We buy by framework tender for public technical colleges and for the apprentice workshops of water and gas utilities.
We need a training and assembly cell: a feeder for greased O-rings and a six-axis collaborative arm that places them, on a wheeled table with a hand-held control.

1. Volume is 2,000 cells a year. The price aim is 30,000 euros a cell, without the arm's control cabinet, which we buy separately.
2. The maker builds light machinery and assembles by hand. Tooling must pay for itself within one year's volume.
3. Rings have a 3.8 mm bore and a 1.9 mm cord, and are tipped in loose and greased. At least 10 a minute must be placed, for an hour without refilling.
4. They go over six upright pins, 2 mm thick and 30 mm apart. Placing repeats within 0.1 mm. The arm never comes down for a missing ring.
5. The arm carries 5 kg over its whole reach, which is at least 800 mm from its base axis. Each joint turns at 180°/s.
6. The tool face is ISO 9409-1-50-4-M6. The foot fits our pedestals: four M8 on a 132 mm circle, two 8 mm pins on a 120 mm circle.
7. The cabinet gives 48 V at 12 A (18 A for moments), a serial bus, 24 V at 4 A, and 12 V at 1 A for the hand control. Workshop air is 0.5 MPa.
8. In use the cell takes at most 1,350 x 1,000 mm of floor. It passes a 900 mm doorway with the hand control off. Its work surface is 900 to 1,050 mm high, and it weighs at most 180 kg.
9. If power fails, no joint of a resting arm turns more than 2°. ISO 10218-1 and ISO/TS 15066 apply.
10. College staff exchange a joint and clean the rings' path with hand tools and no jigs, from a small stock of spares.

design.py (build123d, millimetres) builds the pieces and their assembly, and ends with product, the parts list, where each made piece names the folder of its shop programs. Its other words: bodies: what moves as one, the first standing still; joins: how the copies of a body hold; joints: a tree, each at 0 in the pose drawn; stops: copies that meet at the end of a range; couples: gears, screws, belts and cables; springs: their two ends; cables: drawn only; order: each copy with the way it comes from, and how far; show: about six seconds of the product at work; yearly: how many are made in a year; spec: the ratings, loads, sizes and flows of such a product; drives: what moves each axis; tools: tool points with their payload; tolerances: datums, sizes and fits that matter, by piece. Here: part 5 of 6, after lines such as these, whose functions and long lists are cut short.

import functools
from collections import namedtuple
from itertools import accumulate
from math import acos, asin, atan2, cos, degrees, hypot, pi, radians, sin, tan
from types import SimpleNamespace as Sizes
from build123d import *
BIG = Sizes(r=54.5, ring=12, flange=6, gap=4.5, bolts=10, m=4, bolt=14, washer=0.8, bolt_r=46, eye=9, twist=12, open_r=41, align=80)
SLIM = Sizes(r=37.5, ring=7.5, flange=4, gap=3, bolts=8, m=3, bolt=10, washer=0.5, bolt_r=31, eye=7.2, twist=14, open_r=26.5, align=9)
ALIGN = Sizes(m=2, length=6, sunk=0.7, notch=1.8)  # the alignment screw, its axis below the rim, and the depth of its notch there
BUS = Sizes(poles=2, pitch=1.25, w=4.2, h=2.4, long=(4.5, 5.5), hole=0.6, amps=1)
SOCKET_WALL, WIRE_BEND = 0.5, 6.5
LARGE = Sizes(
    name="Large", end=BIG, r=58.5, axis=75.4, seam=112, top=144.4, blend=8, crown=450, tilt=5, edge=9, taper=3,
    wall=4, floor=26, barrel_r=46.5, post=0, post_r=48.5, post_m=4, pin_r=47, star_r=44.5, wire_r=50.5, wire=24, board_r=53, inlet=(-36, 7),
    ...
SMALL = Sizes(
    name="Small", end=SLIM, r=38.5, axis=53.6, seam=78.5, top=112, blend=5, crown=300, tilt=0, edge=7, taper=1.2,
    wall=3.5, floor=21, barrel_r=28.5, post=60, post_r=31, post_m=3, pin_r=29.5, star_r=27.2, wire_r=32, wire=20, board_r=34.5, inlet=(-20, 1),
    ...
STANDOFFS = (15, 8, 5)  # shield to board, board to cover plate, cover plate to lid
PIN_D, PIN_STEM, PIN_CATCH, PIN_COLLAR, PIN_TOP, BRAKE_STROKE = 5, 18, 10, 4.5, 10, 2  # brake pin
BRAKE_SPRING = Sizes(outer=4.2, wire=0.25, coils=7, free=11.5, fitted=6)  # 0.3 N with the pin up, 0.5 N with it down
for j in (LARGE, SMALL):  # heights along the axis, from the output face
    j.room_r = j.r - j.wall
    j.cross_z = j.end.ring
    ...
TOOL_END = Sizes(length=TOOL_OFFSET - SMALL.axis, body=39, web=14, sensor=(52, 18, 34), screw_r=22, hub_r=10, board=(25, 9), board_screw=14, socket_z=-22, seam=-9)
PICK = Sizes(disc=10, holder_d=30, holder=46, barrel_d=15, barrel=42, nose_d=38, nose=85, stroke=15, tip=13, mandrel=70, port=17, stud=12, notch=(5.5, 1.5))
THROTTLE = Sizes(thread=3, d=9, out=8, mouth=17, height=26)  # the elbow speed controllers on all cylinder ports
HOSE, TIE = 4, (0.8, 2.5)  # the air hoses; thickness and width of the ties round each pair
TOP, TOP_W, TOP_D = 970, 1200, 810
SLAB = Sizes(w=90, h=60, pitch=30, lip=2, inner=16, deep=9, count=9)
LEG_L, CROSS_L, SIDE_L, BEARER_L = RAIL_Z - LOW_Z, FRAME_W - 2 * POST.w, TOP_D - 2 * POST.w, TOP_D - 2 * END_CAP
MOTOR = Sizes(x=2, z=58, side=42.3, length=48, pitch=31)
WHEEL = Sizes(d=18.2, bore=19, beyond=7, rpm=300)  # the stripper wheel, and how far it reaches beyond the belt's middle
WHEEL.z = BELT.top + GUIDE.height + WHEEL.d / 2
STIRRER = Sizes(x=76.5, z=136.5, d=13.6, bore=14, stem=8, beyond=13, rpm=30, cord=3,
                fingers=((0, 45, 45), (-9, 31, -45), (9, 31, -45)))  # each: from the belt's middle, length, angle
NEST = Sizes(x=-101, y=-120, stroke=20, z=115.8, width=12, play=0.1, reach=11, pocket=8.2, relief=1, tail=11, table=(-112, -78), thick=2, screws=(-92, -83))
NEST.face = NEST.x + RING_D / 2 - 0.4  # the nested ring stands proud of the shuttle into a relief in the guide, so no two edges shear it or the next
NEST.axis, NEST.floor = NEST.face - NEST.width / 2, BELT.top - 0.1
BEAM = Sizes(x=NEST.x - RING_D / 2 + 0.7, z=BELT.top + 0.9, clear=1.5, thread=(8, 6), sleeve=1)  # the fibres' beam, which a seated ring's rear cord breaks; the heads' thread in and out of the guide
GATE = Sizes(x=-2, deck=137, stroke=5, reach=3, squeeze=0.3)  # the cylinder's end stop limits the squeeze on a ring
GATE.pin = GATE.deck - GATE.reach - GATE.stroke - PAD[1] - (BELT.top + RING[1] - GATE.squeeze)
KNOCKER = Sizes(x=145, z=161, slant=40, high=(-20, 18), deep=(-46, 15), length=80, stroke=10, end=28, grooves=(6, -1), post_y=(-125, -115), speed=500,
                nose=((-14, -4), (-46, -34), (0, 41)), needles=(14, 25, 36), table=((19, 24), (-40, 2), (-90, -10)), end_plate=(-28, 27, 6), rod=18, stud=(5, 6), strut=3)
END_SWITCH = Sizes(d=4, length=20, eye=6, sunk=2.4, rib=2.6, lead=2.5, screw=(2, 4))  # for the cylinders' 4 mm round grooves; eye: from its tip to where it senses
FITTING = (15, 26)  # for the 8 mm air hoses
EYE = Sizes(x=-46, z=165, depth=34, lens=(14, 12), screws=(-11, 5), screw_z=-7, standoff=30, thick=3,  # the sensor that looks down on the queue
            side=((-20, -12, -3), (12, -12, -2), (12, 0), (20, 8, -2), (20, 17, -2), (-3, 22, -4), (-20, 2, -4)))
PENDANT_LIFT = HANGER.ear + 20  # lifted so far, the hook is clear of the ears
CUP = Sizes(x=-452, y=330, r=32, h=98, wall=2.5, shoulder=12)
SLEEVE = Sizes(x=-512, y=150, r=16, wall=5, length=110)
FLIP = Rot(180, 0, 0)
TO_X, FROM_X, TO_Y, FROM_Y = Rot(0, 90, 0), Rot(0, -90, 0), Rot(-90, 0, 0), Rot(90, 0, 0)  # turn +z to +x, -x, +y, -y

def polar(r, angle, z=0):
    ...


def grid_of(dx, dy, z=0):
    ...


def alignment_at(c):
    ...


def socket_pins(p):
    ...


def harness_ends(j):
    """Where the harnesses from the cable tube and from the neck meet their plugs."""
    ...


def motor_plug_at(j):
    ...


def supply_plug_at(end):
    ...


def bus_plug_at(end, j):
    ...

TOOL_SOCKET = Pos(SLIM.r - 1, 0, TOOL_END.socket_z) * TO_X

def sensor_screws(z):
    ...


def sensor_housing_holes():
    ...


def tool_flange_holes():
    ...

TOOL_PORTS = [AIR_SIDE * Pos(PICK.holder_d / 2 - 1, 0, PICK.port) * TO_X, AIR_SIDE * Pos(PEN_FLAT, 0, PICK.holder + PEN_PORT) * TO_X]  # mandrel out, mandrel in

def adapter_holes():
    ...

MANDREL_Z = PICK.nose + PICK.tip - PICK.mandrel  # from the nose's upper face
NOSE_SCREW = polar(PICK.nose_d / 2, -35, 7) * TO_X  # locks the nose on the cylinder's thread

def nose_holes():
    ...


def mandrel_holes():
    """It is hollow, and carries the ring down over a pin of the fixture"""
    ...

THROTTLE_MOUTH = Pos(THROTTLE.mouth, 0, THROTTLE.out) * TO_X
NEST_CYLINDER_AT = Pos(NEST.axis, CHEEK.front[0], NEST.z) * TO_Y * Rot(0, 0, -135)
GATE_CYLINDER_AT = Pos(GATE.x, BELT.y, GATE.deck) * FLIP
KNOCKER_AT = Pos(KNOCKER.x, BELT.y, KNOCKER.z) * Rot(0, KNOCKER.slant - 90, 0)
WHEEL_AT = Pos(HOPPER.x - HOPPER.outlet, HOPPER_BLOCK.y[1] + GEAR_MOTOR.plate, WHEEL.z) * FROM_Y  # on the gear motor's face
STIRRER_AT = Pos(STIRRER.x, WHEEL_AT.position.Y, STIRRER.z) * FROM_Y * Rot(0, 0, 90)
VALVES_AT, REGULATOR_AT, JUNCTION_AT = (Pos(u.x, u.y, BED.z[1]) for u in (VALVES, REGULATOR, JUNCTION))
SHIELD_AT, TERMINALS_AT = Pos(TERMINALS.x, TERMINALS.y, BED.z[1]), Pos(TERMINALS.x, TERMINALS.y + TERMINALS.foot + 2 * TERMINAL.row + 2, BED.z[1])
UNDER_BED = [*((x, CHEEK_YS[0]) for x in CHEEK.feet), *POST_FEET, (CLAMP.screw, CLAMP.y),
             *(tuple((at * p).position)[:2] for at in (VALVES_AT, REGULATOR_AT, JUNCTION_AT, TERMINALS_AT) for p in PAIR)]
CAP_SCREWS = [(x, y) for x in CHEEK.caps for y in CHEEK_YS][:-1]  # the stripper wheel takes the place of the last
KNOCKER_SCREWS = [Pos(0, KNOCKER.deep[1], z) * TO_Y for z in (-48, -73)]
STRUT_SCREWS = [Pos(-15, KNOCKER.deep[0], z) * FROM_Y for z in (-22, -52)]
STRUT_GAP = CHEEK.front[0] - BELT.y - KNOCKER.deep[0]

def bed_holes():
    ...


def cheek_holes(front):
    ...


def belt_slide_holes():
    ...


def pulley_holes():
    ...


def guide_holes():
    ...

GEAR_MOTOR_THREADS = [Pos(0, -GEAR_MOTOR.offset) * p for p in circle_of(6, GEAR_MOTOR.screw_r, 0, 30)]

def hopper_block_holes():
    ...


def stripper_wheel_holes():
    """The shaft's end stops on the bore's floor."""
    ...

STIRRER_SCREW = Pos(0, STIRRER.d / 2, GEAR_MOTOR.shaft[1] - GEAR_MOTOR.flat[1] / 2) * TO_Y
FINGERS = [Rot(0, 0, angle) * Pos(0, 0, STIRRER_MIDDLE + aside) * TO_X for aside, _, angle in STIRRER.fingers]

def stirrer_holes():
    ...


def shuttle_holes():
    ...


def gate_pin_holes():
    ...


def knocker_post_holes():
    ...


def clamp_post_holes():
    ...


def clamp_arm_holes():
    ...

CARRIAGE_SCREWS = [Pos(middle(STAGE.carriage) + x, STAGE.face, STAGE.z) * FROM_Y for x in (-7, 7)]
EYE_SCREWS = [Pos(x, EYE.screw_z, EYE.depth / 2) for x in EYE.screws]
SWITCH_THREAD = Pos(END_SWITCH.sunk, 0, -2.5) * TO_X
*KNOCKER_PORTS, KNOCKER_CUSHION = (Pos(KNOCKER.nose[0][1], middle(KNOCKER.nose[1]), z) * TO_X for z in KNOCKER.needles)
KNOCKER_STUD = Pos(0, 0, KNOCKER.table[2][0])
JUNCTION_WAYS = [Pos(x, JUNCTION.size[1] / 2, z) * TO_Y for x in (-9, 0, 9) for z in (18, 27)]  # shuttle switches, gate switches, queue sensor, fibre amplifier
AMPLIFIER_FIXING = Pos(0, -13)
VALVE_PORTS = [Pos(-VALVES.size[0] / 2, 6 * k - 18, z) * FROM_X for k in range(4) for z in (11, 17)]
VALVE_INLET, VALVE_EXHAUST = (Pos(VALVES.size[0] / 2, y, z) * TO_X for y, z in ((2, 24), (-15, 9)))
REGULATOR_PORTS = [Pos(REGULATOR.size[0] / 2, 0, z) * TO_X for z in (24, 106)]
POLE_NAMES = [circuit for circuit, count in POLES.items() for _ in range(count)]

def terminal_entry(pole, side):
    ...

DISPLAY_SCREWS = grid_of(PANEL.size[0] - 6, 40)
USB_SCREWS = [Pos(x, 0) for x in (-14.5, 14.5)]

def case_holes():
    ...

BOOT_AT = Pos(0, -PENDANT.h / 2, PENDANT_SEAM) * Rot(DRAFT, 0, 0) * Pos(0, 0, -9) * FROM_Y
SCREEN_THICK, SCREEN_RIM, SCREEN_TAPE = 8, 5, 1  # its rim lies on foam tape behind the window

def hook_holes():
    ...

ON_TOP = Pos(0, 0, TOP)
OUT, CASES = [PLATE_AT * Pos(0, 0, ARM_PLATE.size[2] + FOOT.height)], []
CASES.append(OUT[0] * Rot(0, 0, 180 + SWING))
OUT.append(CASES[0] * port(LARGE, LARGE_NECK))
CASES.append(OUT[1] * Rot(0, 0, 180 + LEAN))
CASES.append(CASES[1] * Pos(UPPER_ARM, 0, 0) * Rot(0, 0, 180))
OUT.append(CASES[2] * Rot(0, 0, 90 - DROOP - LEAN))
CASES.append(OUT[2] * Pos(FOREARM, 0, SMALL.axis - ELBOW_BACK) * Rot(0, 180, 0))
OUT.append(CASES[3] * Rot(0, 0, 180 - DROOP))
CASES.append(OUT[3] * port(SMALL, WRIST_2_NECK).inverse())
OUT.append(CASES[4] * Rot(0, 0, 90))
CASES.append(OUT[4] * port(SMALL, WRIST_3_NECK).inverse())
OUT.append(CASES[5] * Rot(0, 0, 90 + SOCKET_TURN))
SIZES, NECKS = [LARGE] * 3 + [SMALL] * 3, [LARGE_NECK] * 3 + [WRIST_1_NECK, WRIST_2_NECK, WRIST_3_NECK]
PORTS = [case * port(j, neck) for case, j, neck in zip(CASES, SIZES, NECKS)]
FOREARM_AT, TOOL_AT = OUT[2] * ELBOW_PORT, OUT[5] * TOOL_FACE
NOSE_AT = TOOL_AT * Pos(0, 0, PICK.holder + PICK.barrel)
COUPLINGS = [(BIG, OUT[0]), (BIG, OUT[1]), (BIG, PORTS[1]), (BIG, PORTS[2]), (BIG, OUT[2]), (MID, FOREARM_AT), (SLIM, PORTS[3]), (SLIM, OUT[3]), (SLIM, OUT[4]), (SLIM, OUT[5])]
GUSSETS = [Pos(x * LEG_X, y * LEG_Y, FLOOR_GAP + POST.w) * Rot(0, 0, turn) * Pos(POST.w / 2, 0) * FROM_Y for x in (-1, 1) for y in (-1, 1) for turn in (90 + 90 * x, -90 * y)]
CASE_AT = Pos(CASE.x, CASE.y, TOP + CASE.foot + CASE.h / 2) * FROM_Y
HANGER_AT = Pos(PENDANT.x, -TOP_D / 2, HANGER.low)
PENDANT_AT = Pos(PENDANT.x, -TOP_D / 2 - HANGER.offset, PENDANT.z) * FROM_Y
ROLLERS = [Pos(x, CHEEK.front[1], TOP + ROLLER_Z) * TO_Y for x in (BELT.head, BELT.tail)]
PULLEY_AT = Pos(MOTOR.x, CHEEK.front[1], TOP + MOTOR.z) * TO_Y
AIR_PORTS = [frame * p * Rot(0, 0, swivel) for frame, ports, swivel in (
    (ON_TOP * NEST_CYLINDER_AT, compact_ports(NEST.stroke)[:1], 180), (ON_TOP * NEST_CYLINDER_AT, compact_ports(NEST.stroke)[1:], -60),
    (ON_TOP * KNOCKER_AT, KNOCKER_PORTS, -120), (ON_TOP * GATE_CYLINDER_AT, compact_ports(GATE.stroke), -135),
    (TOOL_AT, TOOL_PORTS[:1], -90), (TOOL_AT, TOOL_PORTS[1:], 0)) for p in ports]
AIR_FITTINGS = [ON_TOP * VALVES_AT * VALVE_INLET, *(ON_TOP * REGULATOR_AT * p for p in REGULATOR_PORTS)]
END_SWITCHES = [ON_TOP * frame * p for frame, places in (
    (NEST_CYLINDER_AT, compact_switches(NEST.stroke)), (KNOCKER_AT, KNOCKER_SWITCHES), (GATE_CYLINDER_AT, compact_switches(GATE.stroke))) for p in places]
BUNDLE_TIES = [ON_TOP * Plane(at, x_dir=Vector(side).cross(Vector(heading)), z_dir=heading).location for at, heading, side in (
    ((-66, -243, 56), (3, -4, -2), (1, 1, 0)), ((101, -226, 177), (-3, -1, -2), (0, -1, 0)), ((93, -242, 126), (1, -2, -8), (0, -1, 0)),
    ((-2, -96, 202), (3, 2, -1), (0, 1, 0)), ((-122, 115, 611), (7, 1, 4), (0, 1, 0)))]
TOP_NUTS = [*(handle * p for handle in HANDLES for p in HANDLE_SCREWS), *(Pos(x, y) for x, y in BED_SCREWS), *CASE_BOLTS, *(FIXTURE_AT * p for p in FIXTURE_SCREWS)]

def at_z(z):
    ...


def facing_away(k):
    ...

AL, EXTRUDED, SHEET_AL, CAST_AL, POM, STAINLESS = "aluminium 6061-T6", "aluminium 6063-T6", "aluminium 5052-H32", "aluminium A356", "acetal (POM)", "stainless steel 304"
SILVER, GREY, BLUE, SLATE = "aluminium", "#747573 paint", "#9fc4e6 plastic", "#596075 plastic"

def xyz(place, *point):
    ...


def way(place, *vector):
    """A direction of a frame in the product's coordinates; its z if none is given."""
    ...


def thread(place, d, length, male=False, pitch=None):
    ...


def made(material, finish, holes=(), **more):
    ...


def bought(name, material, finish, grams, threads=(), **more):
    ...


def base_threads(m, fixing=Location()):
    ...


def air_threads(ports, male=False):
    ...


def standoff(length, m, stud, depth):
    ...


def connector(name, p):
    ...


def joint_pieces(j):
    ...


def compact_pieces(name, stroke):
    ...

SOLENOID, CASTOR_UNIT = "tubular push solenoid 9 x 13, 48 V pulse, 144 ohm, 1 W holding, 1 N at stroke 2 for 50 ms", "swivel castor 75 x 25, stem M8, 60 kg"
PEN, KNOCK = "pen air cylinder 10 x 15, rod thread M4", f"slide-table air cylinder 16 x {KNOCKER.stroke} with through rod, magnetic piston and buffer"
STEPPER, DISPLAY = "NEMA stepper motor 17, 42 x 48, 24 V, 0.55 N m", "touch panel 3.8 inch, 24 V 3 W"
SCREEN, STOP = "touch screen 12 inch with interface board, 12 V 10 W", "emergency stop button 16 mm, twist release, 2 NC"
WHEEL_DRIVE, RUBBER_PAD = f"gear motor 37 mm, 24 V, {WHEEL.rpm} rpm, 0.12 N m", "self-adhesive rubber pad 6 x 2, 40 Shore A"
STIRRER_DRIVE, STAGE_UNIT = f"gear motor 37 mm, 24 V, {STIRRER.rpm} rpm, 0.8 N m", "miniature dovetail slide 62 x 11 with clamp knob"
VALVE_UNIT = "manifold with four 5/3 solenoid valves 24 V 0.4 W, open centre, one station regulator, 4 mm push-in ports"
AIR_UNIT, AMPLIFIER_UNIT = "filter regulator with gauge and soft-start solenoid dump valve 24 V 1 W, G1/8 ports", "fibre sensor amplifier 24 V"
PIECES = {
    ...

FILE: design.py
    "Base connector": bought("circular panel connector M16, 6 poles, 48 V 20 A", "brass", "nickel", 35, [thread(Location(), 16, 10, True, 1.5)]),
    **joint_pieces(LARGE), **joint_pieces(SMALL),
    "Brake pin": made("alloy steel 42CrMo4", "steel"), "Brake spring": made("spring steel", "steel"),
    "Solenoid": bought(SOLENOID, "steel", "zinc steel", 4.5), "Plunger": bought(SOLENOID, "steel", "steel", 1.1),
    "Encoder reader": bought("magnetic encoder reader chip 5 x 5, 3.3 V", "epoxy", "black plastic", 0.1),
    **connector("Bus", BUS), **connector("Tool board", SMALL.supply), **connector("Tool bus", BUS),
    "Plate standoff": standoff(STANDOFFS[1], 3, 6, 6), "Lid standoff": standoff(STANDOFFS[2], 3, 6, 4),
    "Sensor housing": made(AL, SILVER, sensor_housing_holes()), "Tool flange": made(AL, SILVER, tool_flange_holes()), "Tool board": made("FR4", "green"),
    "Force sensor": bought("six-axis force and torque sensor 52 x 16, 200 N, 10 N m", "aluminium", SILVER, 55, [thread(p, 4, 8) for p in sensor_screws(-TOOL_END.sensor[1])]),
    "Flange seal": bought("O-ring 61 x 1.5", "rubber NBR", "black rubber", 0.4), "Board spacer": bought("spacer sleeve 3.2 x 6 x 5", "brass", "brass", 0.5),
    "Tool socket": bought("circular panel connector M8, 8 poles, 24 V", "brass", "nickel", 5, [thread(Location(), 8, 4, True, 1)]),
    "Tool adapter": made(AL, "#4a4e5c paint", adapter_holes()), "Tool nose": made(AL, "#596075 paint", nose_holes()), "Mandrel": made("stainless steel 303", "steel", mandrel_holes()),
    "Tool cylinder": bought(PEN, "stainless steel", "steel", 38, [thread(Location(), 12, PICK.stud, True, 1.25), thread(at_z(PICK.barrel) * FLIP, 12, PICK.stud, True, 1.25),
                                                                 thread(at_z(-PICK.holder) * TOOL_PORTS[1], 5, THROTTLE.thread)]),
    "Tool rod": bought(PEN, "stainless steel", "steel", 7, [thread(at_z(PICK.barrel + MANDREL_Z) * FLIP, 4, 7, True)]),
    "Hose tie": bought("cable tie 6 x 300", "PA6", "black plastic", 2, flexible=True), "Hose holder": bought("hose holder with strap", "rubber", "black rubber", 18),
    "Orange band": bought("hook-and-loop strap 22 x 300", "fabric", "#f8703c fabric", 6),
    "Speed controller": bought("push-in swivel elbow M5, 4 mm tube, with lockable needle throttle for both ways, 0 to 40 l/min of air", "brass", "white plastic", 7,
                               [thread(Location(), 5, THROTTLE.thread, True)]),
    "Bundle tie": bought(f"cable tie {TIE[1]} x 100", "PA6", "black plastic", 0.2, flexible=True),
    "End switch": bought("magnetic cylinder switch for a 4 mm round groove, with two-wire lead, 24 V 40 mA", "PBT", "#c9c9c4 plastic", 2,
                         [thread(SWITCH_THREAD, END_SWITCH.screw[0], END_SWITCH.sunk + END_SWITCH.d / 2)]),
    "Stud seal": bought("sealing ring DIN 7603 A 12 x 15.5 x 1.5", "copper", "copper", 1),
    "Sub plate": made(POM, "white plastic"), "Feeder bed": made(AL, SILVER, bed_holes()), "Front cheek": made(AL, SILVER, cheek_holes(True)),
    "Rear cheek": made(AL, SILVER, cheek_holes(False)), "Belt slide": made(POM, "white plastic", belt_slide_holes()), "Roller": made("stainless steel 303", "steel"),
    "Pulley": made(AL, SILVER, pulley_holes()), "Guide": made(AL, SILVER, guide_holes()), "Hopper block": made(AL, "#9a99b0 paint", hopper_block_holes()),
    "Hopper": made(POM, "#1d1719 plastic"), "Hopper lid": made("PP", "#d9d5d2 plastic"),
    **{name: bought(f"knurled thumb screw DIN 464 M4 x {length}", "stainless steel", "steel", 9, [thread(Location(), 4, length, True)]) for name, length in (("Hopper screw", 12), ("Clamp screw", 20))},
    "Stirrer": made("stainless steel 303", "steel", stirrer_holes()),
    **{name: bought(f"round polyurethane cord {STIRRER.cord} x {length}, 85 Shore A", "TPU", "orange rubber", round(0.0085 * length, 2))
       for name, (_, length, _) in zip(("Long finger", "Short finger"), STIRRER.fingers)},
    "Stirrer motor": bought(STIRRER_DRIVE, "steel", "zinc steel", 183, [thread(p, 3, 3) for p in GEAR_MOTOR_THREADS]), "Stirrer motor shaft": bought(STIRRER_DRIVE, "steel", "steel", 7),
    "Stripper wheel": made(POM, "white plastic", stripper_wheel_holes()), "Motor plate": made(SHEET_AL, SILVER),
    "Stripper motor": bought(WHEEL_DRIVE, "steel", "zinc steel", 153, [thread(p, 3, 3) for p in GEAR_MOTOR_THREADS]), "Stripper motor shaft": bought(WHEEL_DRIVE, "steel", "steel", 7),
    "Gate pad": bought(RUBBER_PAD, "rubber NBR", "black rubber", 0.07), "Screen pad": bought(RUBBER_PAD, "rubber NBR", "black rubber", 0.07),
    "Shuttle": made(POM, "white plastic", shuttle_holes()), "Transfer plate": made(STAINLESS, "steel"), "Gate riser": made(AL, "black paint"),
    "Gate pin": made("stainless steel 303", "steel", gate_pin_holes()), "Knocker post": made(AL, "black paint", knocker_post_holes()),
    "Sensor bracket": made(SHEET_AL, SILVER), "Terminal shield": made(SHEET_AL, "#9896a3 paint"),
    "Roller bearing outer": {"bought": "BEARING 685"}, "Roller bearing inner": {"bought": "BEARING 685"},
    "Belt": bought("endless elastic flat belt 20 x 1 x 530", "TPU", "#1f6b45 rubber", 13), "Drive cord": bought("endless round belt 2 x 260", "TPU", "orange rubber", 1),  # fitted with 2% and 6% of stretch
    "Belt motor": bought(STEPPER, "steel", "#8a8a86 paint", 370, [thread(p, 3, 4.5) for p in grid_of(MOTOR.pitch, MOTOR.pitch)]), "Belt motor shaft": bought(STEPPER, "steel", "steel", 8),
    **compact_pieces("Shuttle", NEST.stroke), **compact_pieces("Gate", GATE.stroke),
    "Knocker cylinder": bought(KNOCK, "aluminium", "black paint", 460, [*(thread(p, 4, 6.5) for p in KNOCKER_SCREWS), *(thread(p, 4, 8) for p in STRUT_SCREWS), *(thread(p, 5, 5) for p in (*KNOCKER_PORTS, KNOCKER_CUSHION))]),
    "Knocker table": bought(KNOCK, "stainless steel", "steel", 170, [thread(KNOCKER_STUD, *KNOCKER.stud)]), "Knocker strut": made(SHEET_AL, SILVER), "Strut spacer": bought(f"spacer sleeve 4.5 x 8 x {STRUT_GAP}", "aluminium", SILVER, 1),
    "Clamp post": made(SHEET_AL, SILVER, clamp_post_holes()), "Clamp arm": made(AL, SILVER, clamp_arm_holes()), "Sensor standoff": standoff(EYE.standoff, 3, 6, 6),
    "Sensor rail": bought(STAGE_UNIT, "brass", "dark grey steel", 32), "Sensor carriage": bought(STAGE_UNIT, "brass", "nickel", 55, [thread(p, 3, 5.5) for p in CARRIAGE_SCREWS]),
    "Knocker rod": bought(KNOCK, "stainless steel", "steel", 32, [thread(KNOCKER_STUD, *KNOCKER.stud, True)]), "Knocker buffer": bought(KNOCK, "rubber NBR", "black rubber", 0.5),
    "Cushion needle": bought("cushion needle valve M5 with lock nut", "brass", "nickel", 8, [thread(Location(), 5, THROTTLE.thread, True)]),
    "Fibre amplifier": bought(AMPLIFIER_UNIT, "PC", "#3c3d4d plastic", 41, base_threads(3, AMPLIFIER_FIXING)), "Amplifier cover": bought(AMPLIFIER_UNIT, "PC", "#c9c9c4 plastic", 4),
    "Fibre head": bought("through-beam fibre head M3 with side-view sleeve 1 x 12, core 0.5, range 150", "stainless steel", "steel", 1, [thread(at_z(BEAM.thread[1]), 3, sum(BEAM.thread), True)]),
    "Queue sensor": bought("photoelectric sensor 24 V with background suppression, 20 to 50 mm", "PC", "black plastic", 40, [thread(p, 3, 8) for p in EYE_SCREWS]),
    "Valve block": bought(VALVE_UNIT, "aluminium", "#45464f paint", 170, base_threads(4) + air_threads([VALVE_INLET, VALVE_EXHAUST])),
    "Valve": bought(VALVE_UNIT, "PBT", "#d4d4d0 plastic", 30), "Valve end plate": bought(VALVE_UNIT, "PBT", "#d4d4d0 plastic", 9),
    "Port cap": bought(VALVE_UNIT, "PBT", "#e8806c plastic", 1), "Station regulator": bought(VALVE_UNIT, "PBT", "#2b2b30 plastic", 60),
    "Silencer": bought("exhaust silencer G1/8", "PP", "#d4d4d0 plastic", 3, air_threads([Location()], True)),
    "Air fitting": bought("straight push-in fitting G1/8 for 8 mm air hose", "brass", "nickel", 14, air_threads([Location()], True)),
    "Regulator": bought(AIR_UNIT, "aluminium", "#2b2b30 paint", 300, base_threads(4) + air_threads(REGULATOR_PORTS)),
    "Gauge": bought(AIR_UNIT, "steel", "dark grey steel", 50), "Setting knob": bought(AIR_UNIT, POM, "#a8a49b plastic", 30),
    "Sensor junction": bought(f"sensor junction box 24 V, {len(JUNCTION_WAYS)} ways", "PBT", "#c9c9c4 plastic", 60, base_threads(4)),
    "Terminal block": bought(f"double-deck spring terminal block, {len(POLE_NAMES)} poles, two entries each, 24 V 5 A", "PA6", "grey plastic", 80, base_threads(4)),
    "Cable saddle": bought("adhesive cable tie mount with tie", "PA6", "black plastic", 2), "Fed ring": bought("O-ring 3.8 x 1.9", "rubber NBR", "black rubber", 0.06, prop=True),
    "Case sleeve": made(EXTRUDED, SILVER, case_holes()), "Front panel": made(SHEET_AL, "#12121f paint"), "Rear panel": made(SHEET_AL, "#12121f paint"), "Case foot": made(SHEET_AL, "#12121f paint"),
    "Touch panel": bought(DISPLAY, "PC", "#22223a plastic", 170, [thread(p * FLIP, 3, 5) for p in DISPLAY_SCREWS]), "Touch panel glass": bought(DISPLAY, "glass", "#e9f0f2 plastic", 10),
    "Power switch": bought("snap-in rocker switch 9 x 14, 24 V 6 A", "PA6", "black plastic", 3),
    "USB socket": bought("USB panel socket", "PVC", "black plastic", 8, [thread(p, 3, 7) for p in USB_SCREWS]),
    "Logic controller": bought("programmable logic controller 24 V 5 W, 16 inputs, 16 outputs, fused", "PC", "dark grey plastic", 380, base_threads(4)),
    "Stepper driver": bought("stepper driver 24 V 2.2 A", "aluminium", "black paint", 130, base_threads(4)),
    "Case gland": bought("cable gland M12 x 1.5", "PA6", "black plastic", 4, [thread(Location(), 12, 8, True, 1.5)]),
    "Case connector": bought("circular panel connector M12, 8 poles, 24 V 4 A", "brass", "nickel", 15, [thread(Location(), 12, 8, True, 1.5)]),
    "Pendant plug": bought("keyed circular cable plug, 12 poles", "PA6", "black plastic", 30), "Air coupler": bought("quick coupler plug for 8 mm air hose", "brass", "nickel", 25),
    "Cable boot": bought("cable gland M12 x 1.5 with bend guard", "PA6", "black plastic", 7, [thread(Location(), 12, 8, True, 1.5)]),
    "Gland nut": bought("gland lock nut M12 x 1.5", "PA6", "black plastic", 1, [thread(at_z(4), 12, 4, pitch=1.5)]),
    "Hanger": made(SHEET_AL, SILVER), "Pendant hook": made(EXTRUDED, SILVER, hook_holes()),
    "Pendant back": made("PC-ABS", "dark grey plastic"), "Pendant front": made("PC-ABS", "#8ea8c4 plastic"), "Pendant bumper": made("rubber NBR", "black rubber"),
    "Pendant screen": bought(SCREEN, "glass", "#dcecfa plastic", 620), "Screen interface": bought(SCREEN, "FR4", "green", 90),
    "Screen tape": bought(f"double-sided acrylic foam tape {SCREEN_RIM} x {SCREEN_TAPE}", "foam", "black rubber", 3),
    "Stop button": bought(STOP, "PA6", "#e0a414 plastic", 14, [thread(Location(), 16, 12, True, 1)]), "Stop button head": bought(STOP, "PA6", "#b3221c plastic", 7),
    "Stop button nut": bought("panel nut M16 x 1", "PA6", "black plastic", 1, [thread(at_z(4), 16, 4, pitch=1)]),
    "Power button": bought("lit push button 12 mm, 24 V", "PC", "#5df0a0 plastic", 6, [thread(Location(), 12, 12, True, 1)]),
    "Power button nut": bought("panel nut M12 x 1", "brass", "nickel", 2, [thread(at_z(3), 12, 3, pitch=1)]),
    "Freedrive button": bought("push button 12 mm, 24 V", "PC", "black plastic", 6, [thread(Location(), 12, 12, True, 1)]),
    "Freedrive button nut": bought("panel nut M12 x 1", "brass", "nickel", 2, [thread(at_z(3), 12, 3, pitch=1)]),
    "Pendant USB socket": bought("USB panel socket", "PVC", "black plastic", 8, [thread(p, 3, 7) for p in USB_SCREWS]),
    "Terminal strip": bought("spring terminal strip, 12 poles, 24 V 5 A", "PA6", "grey plastic", 18, base_threads(3)),
    "Fixture pin": bought("hardened stainless core pin 2.02 x 55, head 4 x 2, round tip", "stainless steel", "steel", 1.8),
    "Fixture plate": made(AL, "#74777f paint"), "Dust cap": made("PP", "#666d7e plastic"), "Tip sleeve": made("PVC", SLATE),
    **{name: {"bought": standard} for name, standard in {
        "Frame bolt": "ISO7380 M8x20", "Gusset screw": "ISO4762 M8x20", "Foot nut": "ISO4032 M12", "Slab screw": "ISO4762 M6x60", "Handle screw": "ISO4762 M6x16",
        "Plate screw": "ISO4762 M8x18", "Foot pin": "ISO2338 8x16", "Foot bolt": "ISO4762 M8x30", "Lid screw": "ISO7380 M3x5", "Motor ring screw": "ISO4026 M3x4",
        "Output ring screw": "ISO4026 M3x4", "Sensor hub screw": "ISO4762 M4x14", "Sensor rim screw": "ISO4762 M4x10", "Tool board screw": "ISO7380 M3x10",
        "Tool pin": "ISO2338 6x12", "Tool screw": "ISO4762 M6x12", "Bed bolt": "ISO4762 M6x25", "Bed screw": "ISO4762 M4x12", "Tie screw": "ISO4762 M4x12",
        "Pulley screw": "ISO4026 M3x6", "Cheek screw": "ISO4762 M3x12", "Guide screw": "ISO4762 M4x20", "Guide dowel": "ISO2338 4x16", "Transfer screw": "ISO10642 M3x8",
        "Wheel screw": "ISO4026 M4x6", "Stripper motor screw": "ISO10642 M3x6", "Motor plate screw": "ISO4762 M4x10", "Pendant unit screw": "ISO10642 M3x8",
        "Cylinder screw": "ISO4762 M3x50", "Knocker screw": "ISO4762 M4x16", "Bracket screw": "ISO7380 M3x8", "Shield screw": "ISO4762 M4x10", "Panel screw": "ISO7380 M3x8",
        "Case foot screw": "ISO10642 M3x6", "Case bolt": "ISO4762 M6x10", "Display screw": "ISO4762 M3x6", "Unit screw": "ISO7380 M4x8", "Hook screw": "ISO7380 M4x8", "Hanger screw": "ISO4762 M6x12",
        "Pendant screw": "TAPPING 2.9x13", "Fixture screw": "ISO10642 M6x16", "Nose screw": "ISO4026 M4x12", "Alignment screw": f"ISO4026 M{ALIGN.m}x{ALIGN.length}", "Sensor dowel": "ISO2338 4x8",
        "Stirrer screw": "ISO4026 M4x4", "Stirrer motor screw": "ISO10642 M3x6", "Strut screw": "ISO4762 M4x10", "Strut bolt": "ISO4762 M4x20", "Post dowel": "ISO2338 3x10",
        "Clamp arm screw": "ISO4762 M4x16", "Rail screw": "ISO4762 M3x12", "Motor plate dowel": "ISO2338 4x10", "Fibre nut": "ISO4032 M3", "Switch screw": "ISO4026 M2x4"}.items()}}
for name in ("Lid screw", "Gusset screw", "Panel screw", "Nose screw", "Tool screw", "Case bolt"):
    PIECES[name]["finish"] = "bright steel"
for name, piece in PIECES.items():
    if "bought" not in piece:
        piece["folder"] = name.lower().replace(" ", "_")

# ================================================================ bodies, joints and drives
AXES = ["base", "shoulder", "elbow", "wrist 1", "wrist 2", "wrist 3"]
LINKS = ["stand", "shoulder link", "upper arm", "forearm", "wrist 1 link", "wrist 2 link", "tool end"]
CASE_LINK, OUT_LINK = [LINKS[k] for k in (1, 2, 2, 3, 4, 5)], [LINKS[k] for k in (0, 1, 3, 4, 5, 6)]
HOUSINGS = [*(f"Large housing-{k}" for k in (1, 2, 3)), *(f"Wrist {k} housing-1" for k in (1, 2, 3))]
COUPLING_LINK = [LINKS[k] for k in (0, 1, 2, 2, 3, 3, 3, 4, 5, 6)]


def some(piece, count, first=1):
    return [f"{piece}-{first + n}" for n in range(count)]


def one_each(*pieces):
    return [f"{piece}-1" for piece in pieces]


def of(k, *pieces):
    """The copies of these pieces in joint k. A name in small letters is a piece that each size has its own of."""
    j, names = SIZES[k], []
    counts = {"flange screw": j.flange_screws[0], "cup screw": j.cup_screws[0], "spline screw": j.spline_screws[0], "clamp screw": j.clamp_screws, "motor bearing inner": 2,
              "motor bearing outer": 2, "Encoder reader": 2, "standoff": 3, "Plate standoff": 3, "Lid standoff": 3, "Lid screw": 3,
              "front screw": j.front_screws[0], "supply socket": 2, "supply plug": 2, "Bus socket": 2, "Bus plug": 2}
    for piece in pieces:
        count = counts.get(piece, 1)
        names += some(f"{j.name} {piece}", count, k % 3 * count + 1) if piece.islower() else some(piece, count, k * count + 1)
    return names


def bolts_of(n):
    return some("Large coupling bolt", BIG.bolts, n * BIG.bolts + 1) if n < 6 else some("Small coupling bolt", SLIM.bolts, (n - 6) * SLIM.bolts + 1)


def joint(name, kind, on, moves, place, span=None):
    return {"name": name, "type": kind, "on": on, "moves": moves, "at": xyz(place), "axis": way(place), **({"range": list(span)} if span else {})}


SOCKETS, PLUGS = ([f"{use} {half}" for use in ("supply", "motor", "Bus")] for half in ("socket", "plug"))
FLAT_RINGS = [*some("Large flat ring", 5), "Forearm flat ring-1", *some("Small flat ring", 4)]
bodies = {link: [] for link in LINKS}
joins, joints, couples, drives, stops, springs = [], [], [], [], [], []


def cylinder_axis(name, on, place, span, fixed, moving, newtons, speed=100):
    bodies[name] = moving
    joints.append(joint(name, "slide", on, name, place, span))
    stops.extend({"joint": name, "at": end, "between": [moving[0], fixed]} for end in span)
    drives.append({"joint": name, "by": [fixed, moving[0]], "rated": newtons, "peak": newtons, "speed": speed})


for k, (axis, j, case) in enumerate(zip(AXES, SIZES, CASES)):
    bodies[CASE_LINK[k]] += [HOUSINGS[k], *of(k, "lid", "gasket", "output bearing outer", "clamp ring", "clamp screw", "output seal", "slide ring", "circular spline", "spline screw",
                                              "shaft seal", "motor bearing outer", "wave washer", "stator", "winding", "end shield", "standoff", "drive board", "cover plate", "Brake spring",
                                              "front shield", "front screw", "hatch seal", "Solenoid", "Encoder reader", *SOCKETS, *PLUGS, "Plate standoff", "Lid standoff", "Lid screw")]
    bodies[OUT_LINK[k]] += of(k, "output flange", "flange screw", "dowel", "output hub", "output bearing inner", "flexspline", "cup washer", "cup screw", "cable tube",
                              "friction shim", "wire sleeve", "tube bearing inner", "output ring", "Output ring screw")
    bodies[f"{axis} rotor"] = of(k, "motor shaft", "rotor", "wave generator", "circlip", "motor bearing inner", "tube bearing outer", "brake star", "friction ring", "motor ring", "Motor ring screw")
    joints.append(joint(axis, "hinge", LINKS[k], LINKS[k + 1], case, (-360, 360)))
    joints.append(joint(f"{axis} rotor", "hinge", CASE_LINK[k], f"{axis} rotor", case * at_z(j.stack_z) * (FLIP if k < 2 else Location())))
    couples.append({"follows": f"{axis} rotor", "drive": axis, "ratio": -100, "between": of(k, "wave generator", "flexspline"), "unit": True})
    drives.append({"joint": axis, "by": of(k, "stator", "rotor"), "rated": j.rated, "peak": j.peak, "speed": 180, "brake": True})
    pin = case * polar(j.pin_r, j.pin, j.shield_z - PIN_STEM)
    cylinder_axis(f"{axis} brake", CASE_LINK[k], pin, (0, BRAKE_STROKE), *of(k, "Solenoid"), of(k, "Plunger", "Brake pin"), 1)
    springs.append({"copy": of(k, "Brake spring")[0], "from": [CASE_LINK[k], xyz(pin, 0, 0, -BRAKE_SPRING.fitted)], "to": [f"{axis} brake", xyz(pin)]})
    for host, how, guests in ((HOUSINGS[k], "glue", ["stator"]), (*of(k, "front shield"), "press", ["shaft seal"]), (*of(k, "brake star"), "press", ["friction ring"]), (*of(k, "motor shaft"), "glue", ["rotor"]),
                              (*of(k, "motor shaft"), "press", ["motor bearing inner", "tube bearing outer", "friction ring"]), (*of(k, "output hub"), "glue", ["cable tube"]),
                              (*of(k, "output hub"), "press", ["dowel"]), (*of(k, "clamp ring"), "press", ["output seal", "slide ring"]),
                              (*of(k, "cable tube"), "glue", ["wire sleeve"]), (*of(k, "drive board"), "solder", ["Solenoid", "Encoder reader", *SOCKETS])):
        joins += [[guest, host, how] for guest in of(k, *guests)]
    joins.append([of(k, "motor bearing outer")[0], *of(k, "front shield"), "press"])
    joins += [[plug, socket, "press"] for plug, socket in zip(of(k, *PLUGS), of(k, *SOCKETS))]
RING_SEATS = [*of(0, "output flange"), *of(1, "output flange"), *some("Upper arm flange", 2), *of(2, "output flange"), "Forearm flange-1", "Wrist flange-1", *some("Small output flange", 3)]
for n, link in enumerate(COUPLING_LINK):
    bodies[link] += [*bolts_of(n), f"Alignment screw-{n + 1}", FLAT_RINGS[n]]
    joins.append([FLAT_RINGS[n], RING_SEATS[n], "press"])
bodies["upper arm"] += ["Upper tube-1", *some("Upper arm flange", 2)]
bodies["forearm"] += one_each("Elbow", "Forearm tube", "Forearm flange", "Wrist flange", "Hose tie", "Hose holder", "Orange band") + ["Bundle tie-5"]
bodies["tool end"] += [*one_each("Sensor housing", "Force sensor", "Tool flange", "Flange seal", "Tool board", "Tool board socket", "Tool board plug", "Tool socket",
                                 "Tool bus socket", "Tool bus plug", "Tool adapter", "Tool pin", "Stud seal", "Tool cylinder", "Tool nose", "Nose screw"),
                       *some("Sensor hub screw", 4), *some("Sensor rim screw", 6), *some("Board spacer", 2), *some("Tool board screw", 2), *some("Tool screw", 4),
                       *some("Sensor dowel", 2), *some("Speed controller", 2, 7)]
cylinder_axis("mandrel", "tool end", NOSE_AT, (-PICK.stroke, 0), "Tool cylinder-1", one_each("Tool rod", "Mandrel"), 33)
cylinder_axis("shuttle", "stand", ON_TOP * NEST_CYLINDER_AT, (-NEST.stroke, 0), "Shuttle cylinder-1", one_each("Shuttle rod", "Shuttle"), 42)
cylinder_axis("gate", "stand", ON_TOP * GATE_CYLINDER_AT, (0, GATE.stroke), "Gate cylinder-1", one_each("Gate rod", "Gate pin", "Gate pad"), 42)
cylinder_axis("knocker", "stand", ON_TOP * KNOCKER_AT, (0, KNOCKER.stroke), "Knocker cylinder-1", one_each("Knocker rod", "Knocker buffer", "Knocker table"), 86, KNOCKER.speed)
bodies["pulley"] = one_each("Belt motor shaft", "Pulley", "Pulley screw")
joints.append(joint("belt", "hinge", "stand", "pulley", PULLEY_AT))
drives.append({"joint": "belt", "by": one_each("Belt motor", "Belt motor shaft"), "rated": 0.3, "peak": 0.55, "speed": 720})
bodies["stripper"] = one_each("Stripper motor shaft", "Stripper wheel", "Wheel screw")
joints.append(joint("stripper", "hinge", "stand", "stripper", ON_TOP * WHEEL_AT))
drives.append({"joint": "stripper", "by": one_each("Stripper motor", "Stripper motor shaft"), "rated": 0.12, "peak": 0.42, "speed": 6 * WHEEL.rpm})
STIRRER_FINGERS = ["Long finger-1", *some("Short finger", 2)]
bodies["stirrer"] = one_each("Stirrer motor shaft", "Stirrer", "Stirrer screw") + STIRRER_FINGERS
joints.append(joint("stirrer", "hinge", "stand", "stirrer", ON_TOP * STIRRER_AT))
drives.append({"joint": "stirrer", "by": one_each("Stirrer motor", "Stirrer motor shaft"), "rated": 0.8, "peak": 2.4, "speed": 6 * STIRRER.rpm})
joins += [[finger, "Stirrer-1", "press"] for finger in STIRRER_FINGERS]
for n, name in enumerate(("head roller", "tail roller")):
    bodies[name] = [f"Roller-{n + 1}", f"Roller bearing inner-{n + 1}", f"Roller bearing inner-{n + 3}"]
    joints.append(joint(name, "hinge", "stand", name, ROLLERS[n]))
    joins += [[ring, bodies[name][0], "press"] for ring in bodies[name][1:]]
bodies["pendant"] = [*one_each("Pendant back", "Pendant front", "Pendant bumper", "Screen tape", "Pendant screen", "Screen interface", "Stop button", "Stop button head", "Stop button nut", "Power button",
                               "Power button nut", "Freedrive button", "Freedrive button nut", "Pendant USB socket", "Terminal strip", "Cable boot"),
                     "Gland nut-4", "Pendant hook-1", *some("Hook screw", 2), *some("Pendant screw", 6), *some("Pendant unit screw", 4), *some("Screen pad", 4)]
joints.append({**joint("pendant", "slide", "stand", "pendant", HANGER_AT, (0, PENDANT_LIFT)), "loose": True})
couples += [{"follows": "head roller", "drive": "belt", "between": ["Roller-1", "Pulley-1"], "belt": "Drive cord-1"},
            {"follows": "tail roller", "drive": "head roller", "between": ["Roller-2", "Roller-1"], "belt": "Belt-1"}]


def slab_under(y):
    return f"Top slab-{int((y + TOP_D / 2) // SLAB.w) + 1}"


joins += [*([cap, f"Bearer-{n // 2 + 1}", "press"] for n, cap in enumerate(some("End cap", 4))),
          *([guard, slab, "glue"] for guard in some("Edge guard", 2) for slab in some("Top slab", SLAB.count)),
          *([pin, "Arm plate-1", "press"] for pin in some("Foot pin", 2)), ["Tool pin-1", "Tool adapter-1", "press"],
          *([flange, "Upper tube-1", "glue"] for flange in some("Upper arm flange", 2)), *([flange, "Forearm tube-1", "glue"] for flange in one_each("Forearm flange", "Wrist flange")),
          *([pin, seat, "press"] for pin, seat in zip(some("Sensor dowel", 2), one_each("Tool flange", "Sensor housing"))),
          ["Tool bus socket-1", "Tool board-1", "solder"], ["Tool bus plug-1", "Tool bus socket-1", "press"],
          *([strap, "Forearm tube-1", "tie"] for strap in one_each("Hose tie", "Hose holder", "Orange band")),
          *([saddle, "Feeder bed-1", "glue"] for saddle in some("Cable saddle", 3)), ["Hopper lid-1", "Hopper-1", "rests"], ["Gate pad-1", "Gate pin-1", "glue"],
          *([pin, "Front cheek-1", "press"] for pin in some("Guide dowel", 2)), *([pad, "Pendant back-1", "glue"] for pad in some("Screen pad", 4)),
          *([pin, "Hopper block-1", "press"] for pin in some("Motor plate dowel", 2)), ["Post dowel-1", "Feeder bed-1", "press"], ["Knocker buffer-1", "Knocker rod-1", "glue"],
          *([ring, seat, "rests"] for ring, seat in zip(some("Fed ring", 12), ["Belt-1"] * 6 + ["Fixture plate-1"] * 6)),
          ["Power switch-1", "Front panel-1", "snap"], ["Screen tape-1", "Pendant front-1", "glue"], ["Pendant screen-1", "Screen tape-1", "glue"], ["Pendant bumper-1", "Pendant front-1", "glue"],
          ["Screen interface-1", "Pendant screen-1", "glue"],
          ["Touch panel glass-1", "Touch panel-1", "glue"], ["Tool board socket-1", "Tool board-1", "solder"],
          ["Tool board plug-1", "Tool board socket-1", "press"], *([pin, "Fixture plate-1", "press"] for pin in some("Fixture pin", 6)),
          ["Dust cap-1", slab_under(CUP.y), "rests"], ["Tip sleeve-1", slab_under(SLEEVE.y + SLEEVE.length / 2), "rests"]]


# ================================================================ order of assembly
def put(names, place=None, travel=40, **more):
    """A step: the copies come in along -z of the frame."""
    step = {"put": [names] if isinstance(names, str) else list(names), **more}
    return {**step, "from": way(place), "travel": travel} if place is not None else step


def group(name, *steps):
    return {"group": name, "steps": list(steps)}


def joint_order(k):
    """Every screw goes in with threadlocker, which also seals the through threads; the finished harnesses are drawn in one plug after the other."""
    j, axis, lid, out = SIZES[k], AXES[k], CASES[k], CASES[k] * FLIP
    inner, outer, key = of(k, "motor bearing inner"), of(k, "motor bearing outer"), facing_away(k) * TO_X

    def each(side, *pieces):
        return [put(of(k, *piece.split(" + ")), side, j.top) for piece in pieces]

    return [
        group(f"{axis} front", put(of(k, "front shield")), put([inner[0], outer[0]], lid), *each(out, "hatch seal")),
        group(f"{axis} shaft", put(of(k, "motor shaft")), *each(lid, "rotor", "tube bearing inner + tube bearing outer"), put([inner[1], outer[1]], lid),
              put(f"@{axis} front", out), *each(out, "shaft seal", "wave generator", "circlip")),  # the front bearing is pressed on by its inner ring, before the seal covers it
        group(f"{axis} output", put(of(k, "output hub")), *each(out, "output bearing inner + output bearing outer", "dowel"), *each(lid, "friction shim", "flexspline", "cup washer", "cup screw", "cable tube", "wire sleeve")),
        group(f"{axis} board", put(of(k, "drive board")), put(of(k, "Encoder reader")[0], out), put(of(k, "Encoder reader")[1], lid), *each(lid, "Solenoid + Plunger", *SOCKETS)),
        group(axis, put(HOUSINGS[k]), *each(out, "circular spline", "spline screw"), put(f"@{axis} output", out, j.top),  # the cup goes in round, and is seen through the hatch
              *each(out, "clamp ring", "clamp screw", "output seal", "slide ring", "output flange", "flange screw"),
              # the wave generator goes in last, turned by hand and led by the cable tube; the gear is tried for even running before the motor is closed
              put(f"@{axis} shaft", lid, j.top, turn={"at": xyz(lid), "axis": way(lid), "angle": 180}), *each(lid, "front screw"),
              *each(lid, "stator + winding", "wave washer", "end shield", "standoff"),  # front and tube bearing hold the magnets centred while the stator slides in
              *each(lid, "Brake spring", "Brake pin", "friction ring", "brake star", "motor ring"), *each(key, "Motor ring screw"), put(f"@{axis} board", lid, 60),
              *each(lid, "output ring"), *each(key, "Output ring screw"), *each(lid, "Plate standoff"))]


def plug_in(plugs, end, j):
    return put(plugs, path=[way(end, j.supply.long[0] - 1, 0, 0), way(end, 0, 0, 40)])


def closing_order(k):
    j, case = SIZES[k], CASES[k]
    return [*(plug_in(pair, case * end, j) for *pair, end in zip(of(k, "supply plug"), of(k, "Bus plug"), harness_ends(j))), plug_in(of(k, "motor plug"), case * motor_plug_at(j), j),
            *(put(of(k, piece), case, 60) for piece in ("cover plate", "Lid standoff", "gasket", "lid", "Lid screw"))]


def coupling_order(n, comes, tapped_side):
    """The bolts stand in the tapped face; their heads pass the keyholes, a twist brings them home, the alignment screw locks it, and the ring is slipped over the gap."""
    c, face = COUPLINGS[n]
    twist = {"at": xyz(face), "axis": way(face), "angle": c.twist if tapped_side else -c.twist}
    if tapped_side:
        name = f"coupling {n + 1}"
        steps = [group(name, put(comes), put(bolts_of(n), face)), put(f"@{name}", face * FLIP, 30, turn=twist)]
    else:
        steps = [put(bolts_of(n), face), put(comes, face, 30, turn=twist)]
    steps.append(put(f"Alignment screw-{n + 1}", face * alignment_at(c), 15))
    return [*steps, put(FLAT_RINGS[n], in_place="wound")]  # the ring waits on the housing and is stretched into place


def cylinder_order(n):
    """The switches slide into their grooves and are locked where their lamps light, and the speed controllers are screwed in."""
    return [put(some("End switch", 2, 2 * n + 1), END_SWITCHES[2 * n] * FLIP, 90), put(some("Switch screw", 2, 2 * n + 1), END_SWITCHES[2 * n] * SWITCH_THREAD),
            put(some("Speed controller", 2, 2 * n + 1), AIR_PORTS[2 * n])]


ABOVE, BELOW = Location(), FLIP
STAND_ORDER = [put(some("Leg", 4)), put(some("Gusset nut", 16, 17), ABOVE, LEG_L)]
for rail, gussets, castors, along in (("Long rail-1", (2, 6), (2, 4), TO_X), ("Long rail-2", (0, 4), (1, 3), TO_X), ("Short rail-1", (5, 7), (), TO_Y), ("Short rail-2", (1, 3), (), TO_Y)):
    nuts = [nut for g in gussets for nut in some("Gusset nut", 2, 2 * g + 1)] + [f"Castor nut-{n}" for n in castors]
    STAND_ORDER += [group(rail.lower(), put(rail), put(nuts, along, CROSS_L)), put(f"@{rail.lower()}", ABOVE, 100)]

STAND_ORDER += [
    put(some("Gusset", 8), ABOVE, LEG_L), put(some("Gusset screw", 16), ABOVE, LEG_L), *(put(some("Gusset screw", 2, 17 + 2 * n), g * TO_X) for n, g in enumerate(GUSSETS)),
    # the frame bolts stand in the profiles' ends; their heads slide into the bearers' slots and are tightened through the key holes
    put(some("Frame bolt", 8), ABOVE), put(some("Bearer", 2), TO_Y, TOP_D), put(some("Slab nut", 18), TO_Y, TOP_D),
    group("front rail", put("Top rail-2"), put(some("Hanger nut", 2), FROM_X, 200), put(some("Frame bolt", 2, 11), TO_X), put(some("Frame bolt", 2, 13), FROM_X)),
    group("rear rail", put("Top rail-1"), put(some("Frame bolt", 2, 9), TO_X), put(some("Frame bolt", 2, 15), FROM_X)),
    put("@front rail", FROM_Y, 100), put("@rear rail", TO_Y, 100), put(["End cap-1", "End cap-4"], FROM_Y), put(["End cap-2", "End cap-3"], TO_Y),
    put(some("Castor fork", 4) + some("Castor wheel", 4), BELOW),
    *(step for n in range(1, 5) for step in (group(f"foot {n}", put(f"Levelling foot-{n}"), put(f"Foot nut-{n}", ABOVE, 60)), put(f"@foot {n}", BELOW))),
    *(put(slab, ABOVE, 80) for slab in some("Top slab", SLAB.count)), put(some("Top nut", len(TOP_NUTS)) + some("Plate nut", 4), TO_X, TOP_W),
    put(some("Slab screw", 18), ABOVE, 80), put(some("Edge guard", 2), ABOVE), put(some("Handle", 3), ABOVE), put(some("Handle screw", 6), ABOVE, 80)]

TOOL_BACK = TOOL_AT * FLIP
ARM_ORDER = [
    *(step for k in range(6) for step in joint_order(k)),
    group("sensor", put("Tool flange-1"), put("Flange seal-1", TOOL_BACK), put("Sensor dowel-1", TOOL_BACK), put("Force sensor-1", TOOL_BACK), put(some("Sensor hub screw", 4), TOOL_BACK)),
    group("tool board", put("Tool board-1"), put(one_each("Tool board socket", "Tool bus socket"), TOOL_BACK)),
    group("tool end", put("Sensor housing-1"), put("Tool socket-1", OUT[5] * TOOL_SOCKET), put("Sensor dowel-2", TOOL_AT), put("@sensor", TOOL_AT), put(some("Sensor rim screw", 6), TOOL_BACK),
          put(some("Board spacer", 2), TOOL_BACK), put("@tool board", TOOL_BACK), put(some("Tool board screw", 2), TOOL_BACK), plug_in(one_each("Tool board plug", "Tool bus plug"), OUT[5], SMALL)),
    group("upper arm tube", put("Upper tube-1"), put("Upper arm flange-1", PORTS[1] * FLIP), put("Upper arm flange-2", PORTS[2] * FLIP)),  # bonded in a jig that lines up the notches
    group("forearm tube", put("Forearm tube-1"), put("Forearm flange-1", FOREARM_AT * FLIP), put("Wrist flange-1", PORTS[3] * FLIP)),
    put("Arm plate-1", ABOVE), put(some("Plate screw", 4), ABOVE), put(some("Foot pin", 2), ABOVE), put("Foot-1", ABOVE), put(some("Foot bolt", 4), ABOVE, 110), put("Base connector-1", TO_Y)]
for n, (comes, tapped_side) in enumerate((("@base", False), ("@shoulder", False), ("@upper arm tube", False), ("@elbow", True), ("Elbow-1", True), ("@forearm tube", False),
                                          ("@wrist 1", True), ("@wrist 2", True), ("@wrist 3", True), ("@tool end", True))):
    ARM_ORDER += coupling_order(n, comes, tapped_side)
ARM_ORDER += [
    *(step for k in range(6) for step in closing_order(k)),
    group("adapter", put("Tool adapter-1"), put("Tool pin-1", TOOL_BACK)), put("@adapter", TOOL_AT), put(some("Tool screw", 4), TOOL_AT, 60),
    put("Stud seal-1", TOOL_AT), put(one_each("Tool cylinder", "Tool rod"), TOOL_AT), put(some("Speed controller", 2, 7), AIR_PORTS[6]),
    put("Mandrel-1", TOOL_AT), put("Tool nose-1", TOOL_AT, 110), put("Nose screw-1", NOSE_AT * NOSE_SCREW),
    *(put(strap, in_place="wound") for strap in one_each("Hose tie", "Hose holder", "Orange band"))]

FEEDER_ORDER = [
    *(group(f"roller {n}", put(f"Roller-{n}"), put([f"Roller bearing inner-{n}", f"Roller bearing outer-{n}"], FROM_Y),
            put([f"Roller bearing inner-{n + 2}", f"Roller bearing outer-{n + 2}"], TO_Y)) for n in (1, 2)),
    group("conveyor", put("Front cheek-1"), put(one_each("Belt motor", "Belt motor shaft"), FROM_Y), put(one_each("Fibre amplifier", "Amplifier cover"), FROM_Y), put(some("Cheek screw", 6), TO_Y),
          put("Pulley-1", TO_Y), put("Pulley screw-1", TO_X), put("@roller 1", TO_Y), put("@roller 2", TO_Y), put("Belt slide-1", TO_Y),
          put("Drive cord-1", in_place="wound"),  # stretched over the free ends of roller and pulley
          put(some("Tie screw", 2), FROM_Y), put("Belt-1", TO_Y), put("Rear cheek-1", TO_Y), put(some("Tie screw", 2, 3), TO_Y),
          put(some("Guide dowel", 2), ABOVE), put("Transfer plate-1", ABOVE), put(some("Transfer screw", 2), ABOVE)),
    group("escapement", put("Guide-1"), put("Shuttle-1", BELOW), put(one_each("Shuttle cylinder", "Shuttle rod"), FROM_Y, 60), put(some("Cylinder screw", 2), FROM_Y, 60),
          *cylinder_order(0), put(some("Fibre head", 2), FROM_X), put(some("Fibre nut", 2), FROM_X)),
    group("stripper", put("Motor plate-1"), put(one_each("Stripper motor", "Stripper motor shaft"), TO_Y), put(some("Stripper motor screw", 3), FROM_Y),
          put("Stripper wheel-1", FROM_Y), put("Wheel screw-1", ABOVE), put(one_each("Stirrer motor", "Stirrer motor shaft"), TO_Y), put(some("Stirrer motor screw", 3), FROM_Y),
          put("Stirrer-1", FROM_Y), put("Stirrer screw-1", STIRRER_AT * STIRRER_SCREW)),
    group("hopper block", put("Hopper block-1"), put(some("Motor plate dowel", 2), TO_Y)),
    group("knocker", put("Knocker post-1"), put(one_each("Knocker cylinder", "Knocker rod", "Knocker buffer", "Knocker table"), FROM_Y),
          put(some("Knocker screw", 2), TO_Y), *cylinder_order(1), put("Cushion needle-1", KNOCKER_AT * KNOCKER_CUSHION)),
    group("queue sensor", put("Queue sensor-1"), put(some("Sensor standoff", 2), FROM_Y), put("Sensor bracket-1", FROM_Y), put(some("Bracket screw", 2, 3), FROM_Y)),
    group("valves", put([*one_each("Valve block", "Valve end plate", "Station regulator"), *some("Valve", 4), *some("Port cap", 2)]), put(one_each("Air fitting", "Silencer"), TO_X)),
    group("regulator", put(one_each("Regulator", "Gauge", "Setting knob")), put(some("Air fitting", 2, 2), TO_X, 60)),
    group("feeder", put("Feeder bed-1"), put("Post dowel-1", ABOVE), put("@conveyor", ABOVE), put(some("Bed screw", 4), BELOW), put(some("Fed ring", 6), ABOVE),
          put("@escapement", ABOVE), put("@hopper block", ABOVE), put(some("Guide screw", len(CAP_SCREWS)), ABOVE, 120), put("@stripper", TO_Y, 70), put(some("Motor plate screw", 2), TO_Y),
          *(put(finger, STIRRER_AT * place, 60) for finger, place in zip(STIRRER_FINGERS, FINGERS)), put("Hopper-1", ABOVE), put("Hopper screw-1", FROM_Y), put("Gate riser-1", ABOVE)),
    group("gate", put(one_each("Gate cylinder", "Gate rod")), put("Gate pin-1", BELOW), put("Gate pad-1", BELOW), *cylinder_order(2)),
    group("clamp", put("Clamp arm-1"), put("Clamp screw-1", BELOW)),
    group("whole feeder", put("@feeder"), put("@gate", ABOVE), put(some("Cylinder screw", 2, 3), ABOVE, 60),
          put(one_each("Sensor rail", "Sensor carriage"), FROM_Y), put(some("Rail screw", 2), FROM_Y), put("@queue sensor", ABOVE, 60), put(some("Bracket screw", 2), FROM_Y),
          put("Clamp post-1", ABOVE, 130), put("@knocker", TO_X, 100), put(some("Bed screw", 3, 5), BELOW),
          put("Strut spacer-1", FROM_Y), put("Knocker strut-1", FROM_Y), put([*some("Strut screw", 2), "Strut bolt-1"], FROM_Y),
          put("@clamp", ABOVE), put("Clamp arm screw-1", ABOVE), put("@valves", ABOVE, 160), put("@regulator", ABOVE, 160),
          put(one_each("Sensor junction", "Terminal block"), ABOVE, 160), put(some("Bed screw", len(UNDER_BED) - 7, 8), BELOW),
          put("Terminal shield-1", ABOVE, 60), put(some("Shield screw", 2), ABOVE, 100), put(some("Cable saddle", 3), ABOVE), put("Hopper lid-1", ABOVE)),
    put("Sub plate-1", ABOVE), put("@whole feeder", TO_X, 200, aside=dict.fromkeys(bodies["mandrel"], [0, 0, PICK.stroke])),  # with the mandrel drawn in
    *(put(bolt, ABOVE, 200) for bolt in some("Bed bolt", 4)), put("Air coupler-1", ABOVE), *(put(tie, in_place="tied") for tie in some("Bundle tie", len(BUNDLE_TIES)))]

CONTROLS_ORDER = [
    group("front panel", put("Front panel-1"), put(one_each("Touch panel", "Touch panel glass"), FROM_Y), put(some("Display screw", 4), TO_Y), put("Power switch-1", FROM_Y),
          put("USB socket-1", TO_Y), put(some("Panel screw", 2), FROM_Y)),
    group("rear panel", put("Rear panel-1"), put([*some("Case gland", 2), "Case connector-1"], TO_Y), put(some("Gland nut", 3), FROM_Y)),
    group("controller", put("Case sleeve-1"), put(one_each("Logic controller", "Stepper driver"), FROM_Y, 200), put(some("Unit screw", 4), BELOW), put(some("Case foot", 2), BELOW),
          put(some("Case foot screw", 4), BELOW), put("@front panel", FROM_Y), put(some("Panel screw", 4, 3), FROM_Y), put("@rear panel", TO_Y), put(some("Panel screw", 4, 7), TO_Y)),
    put("@controller", ABOVE), put(some("Case bolt", 4), ABOVE, 110),
    group("pendant face", put("Pendant front-1"), put("Screen tape-1", TO_Y), put(one_each("Pendant screen", "Screen interface"), TO_Y), put(one_each("Stop button", "Stop button head"), FROM_Y),
          put("Power button-1", FROM_Y), put(one_each("Stop button nut", "Power button nut"), TO_Y)),
    group("pendant", put("Pendant back-1"), put("Pendant hook-1", TO_Y), put(some("Hook screw", 2), FROM_Y),
          put("Cable boot-1", PENDANT_AT * BOOT_AT), put("Gland nut-4", PENDANT_AT * BOOT_AT * FLIP, 20), put("Freedrive button-1", TO_Y),
          put([*one_each("Freedrive button nut", "Pendant USB socket", "Terminal strip"), *some("Screen pad", 4)], FROM_Y), put(some("Pendant unit screw", 4), TO_Y),
          put("@pendant face", FROM_Y), put(some("Pendant screw", 6), TO_Y),
          put("Pendant bumper-1", FROM_Y, 50)),
    put("Hanger-1", FROM_Y), put(some("Hanger screw", 2), FROM_Y), put("@pendant", path=[[0, 0, PENDANT_LIFT], [0, -80, 0]]), put("Pendant plug-1", FROM_Y, 300),
    group("fixture", put("Fixture plate-1"), put(some("Fixture pin", 6), BELOW, 70)), put("@fixture", ABOVE), put(some("Fixture screw", 2), ABOVE),
    put(some("Fed ring", 6, 7), ABOVE, 60), put(one_each("Dust cap", "Tip sleeve"), ABOVE)]

# ================================================================ cables and hoses
def via(body, frame, *points):
    """Corners of a cable's way on one body, in a frame's coordinates."""
    return [(body, (frame * (p if isinstance(p, Location) else Pos(*p))).position) for p in points]


def rounded(corners, bend):
    """Body, point and heading at both ends of a way and where each of its bends begins and ends."""
    legs = [b - a for (_, a), (_, b) in zip(corners, corners[1:])]
    wish = [0, *(bend * tan(radians(a.get_angle(b)) / 2) for a, b in zip(legs, legs[1:])), 0]
    share = [min(1, leg.length / (a + b or 1)) for leg, a, b in zip(legs, wish, wish[1:])]
    points = [(*corners[0], legs[0])]
    for n, (body, corner) in enumerate(corners[1:-1]):
        cut = wish[n + 1] * min(share[n:n + 2])
        points += [(body, corner - legs[n].normalized() * cut, legs[n]), (body, corner + legs[n + 1].normalized() * cut, legs[n + 1])]
    points.append((*corners[-1], legs[-1]))
    return [(body, p, leg.normalized()) for n, (body, p, leg) in enumerate(points) if not n or (p - points[n - 1][1]).length > 0.2]


def cable(d, colours, corners, bend=60, poles=(None, None)):
    """One cable for each colour, side by side along the same way. poles: the points that they fan out to at its start and its end."""
    points = rounded(corners, bend)
    run = list(accumulate(((b - a).length for (_, a, _), (_, b, _) in zip(points, points[1:])), initial=0))
    cores, side = [{"d": d, "finish": f"{colour} plastic", "through": []} for colour in colours], Plane((0, 0, 0), z_dir=points[0][2]).x_dir
    for (body, point, heading), along in zip(points, run):
        side = (side - heading * side.dot(heading)).normalized() if not cores[0]["through"] else side - (last + heading) * (side.dot(heading) / (1 + last.dot(heading)))
        last = heading
        for n, core in enumerate(cores):
            aside = side.rotate(Axis((0, 0, 0), heading), 360 * n / len(cores)) * (0.6 * d * (len(cores) > 1))
            for ends, (_, end, _), away in zip(poles, (points[0], points[-1]), (along, run[-1] - along)):
                if ends and away < FAN:
                    aside += (ends[n] - end - aside) * (1 - away / FAN)
            core["through"].append([body, [round(v, 2) for v in point + aside], [round(v, 4) for v in heading]])
    return cores


def poles_of(p, plug):
    return [(plug * Pos(0, pin.position.Y, SOCKET_WALL + p.h / 2)).position for pin in socket_pins(p)]


def harness_poles(end, j):
    """48 V and return at the supply plug, the twisted pair at the bus plug."""
    return [*poles_of(j.supply, supply_plug_at(end)), (bus_plug_at(end, j) * at_z(SOCKET_WALL + BUS.h / 2)).position]


def from_plug(end, j):
    return [end * Pos(x, 0, SOCKET_WALL + j.supply.h / 2) for x in (0, WIRE_BEND)]


def to_flange(k):
    """Up from the plugs, across under the lid and down the cable tube, whose length takes up the joint's twist."""
    j = SIZES[k]
    plug, corner = from_plug(harness_ends(j)[0], j)
    x, y, z = xyz(corner, 0, 0, 2 * WIRE_BEND)
    return [*via(CASE_LINK[k], CASES[k], plug, corner, (x, y, z), (0, 0, z)), *via(OUT_LINK[k], OUT[k], (0, 0, j.cross_z))]


def to_neck(k):
    """Down beside the motor barrel and out through the neck."""
    j = SIZES[k]
    return via(CASE_LINK[k], CASES[k], *from_plug(harness_ends(j)[1], j), polar(j.wire_r, j.wire, j.axis + 14), (j.wire_r + 8, 0, j.axis))


def motor_leads(k):
    j = SIZES[k]
    z = j.stack_z + j.stator[2] + j.heads / 2
    return via(CASE_LINK[k], CASES[k], *from_plug(motor_plug_at(j), j), polar(j.wire_r, -j.wire, z), polar(j.stator[0] / 2 - j.rim, -j.wire, z))


def from_port(n, straight, *then):
    return via("tool end" if n > 5 else "stand", AIR_PORTS[n] * THROTTLE_MOUTH, (0, 0, -9), (0, 0, 0), (0, 0, straight), *then)


def from_fitting(n, straight):
    return via("stand", AIR_FITTINGS[n] * at_z(FITTING[1]), (0, 0, -15), (0, 0, straight))


def from_switch(n, straight, *then):
    return via("stand", END_SWITCHES[n] * at_z(-END_SWITCH.length), (0, 0, 0), (0, 0, -straight), *then)


def through_tie(n, second, hose=True):
    """Two hoses lie side by side in a tie, and two thin leads in the nooks between them."""
    x, y = (0, HOSE * (second - 0.5)) if hose else (1.35 * HOSE * (second - 0.5), 0)
    return via("forearm" if n == 4 else "stand", BUNDLE_TIES[n], *((x, y, z) for z in (-14, -1, 1, 14)))


def to_junction(n, straight=20):
    return via("stand", ON_TOP * JUNCTION_AT * JUNCTION_WAYS[n], (0, 0, straight), (0, 0, -5))


def to_valve(n, straight):
    return via("stand", ON_TOP * VALVES_AT * VALVE_PORTS[n], (0, 0, straight), (0, 0, -7))


def to_terminal(circuit, side, high, pole=0):
    """A cable is drawn to one of its poles; its cores spread from there"""
    x, y, z = terminal_entry(POLE_NAMES.index(circuit) + pole, side).position
    return via("stand", ON_TOP * TERMINALS_AT, (x, y, high), (x, y, z))


def over_top(*points):
    return via("stand", ON_TOP, *points)


def in_case(*points):
    return via("stand", CASE_AT, *points)


FAN = 28  # the length over which a harness's cores spread to their poles
CABLES = []
AT_TUBE, AT_NECK = ([harness_poles(case * harness_ends(j)[n], j) for case, j in zip(CASES, SIZES)] for n in (0, 1))
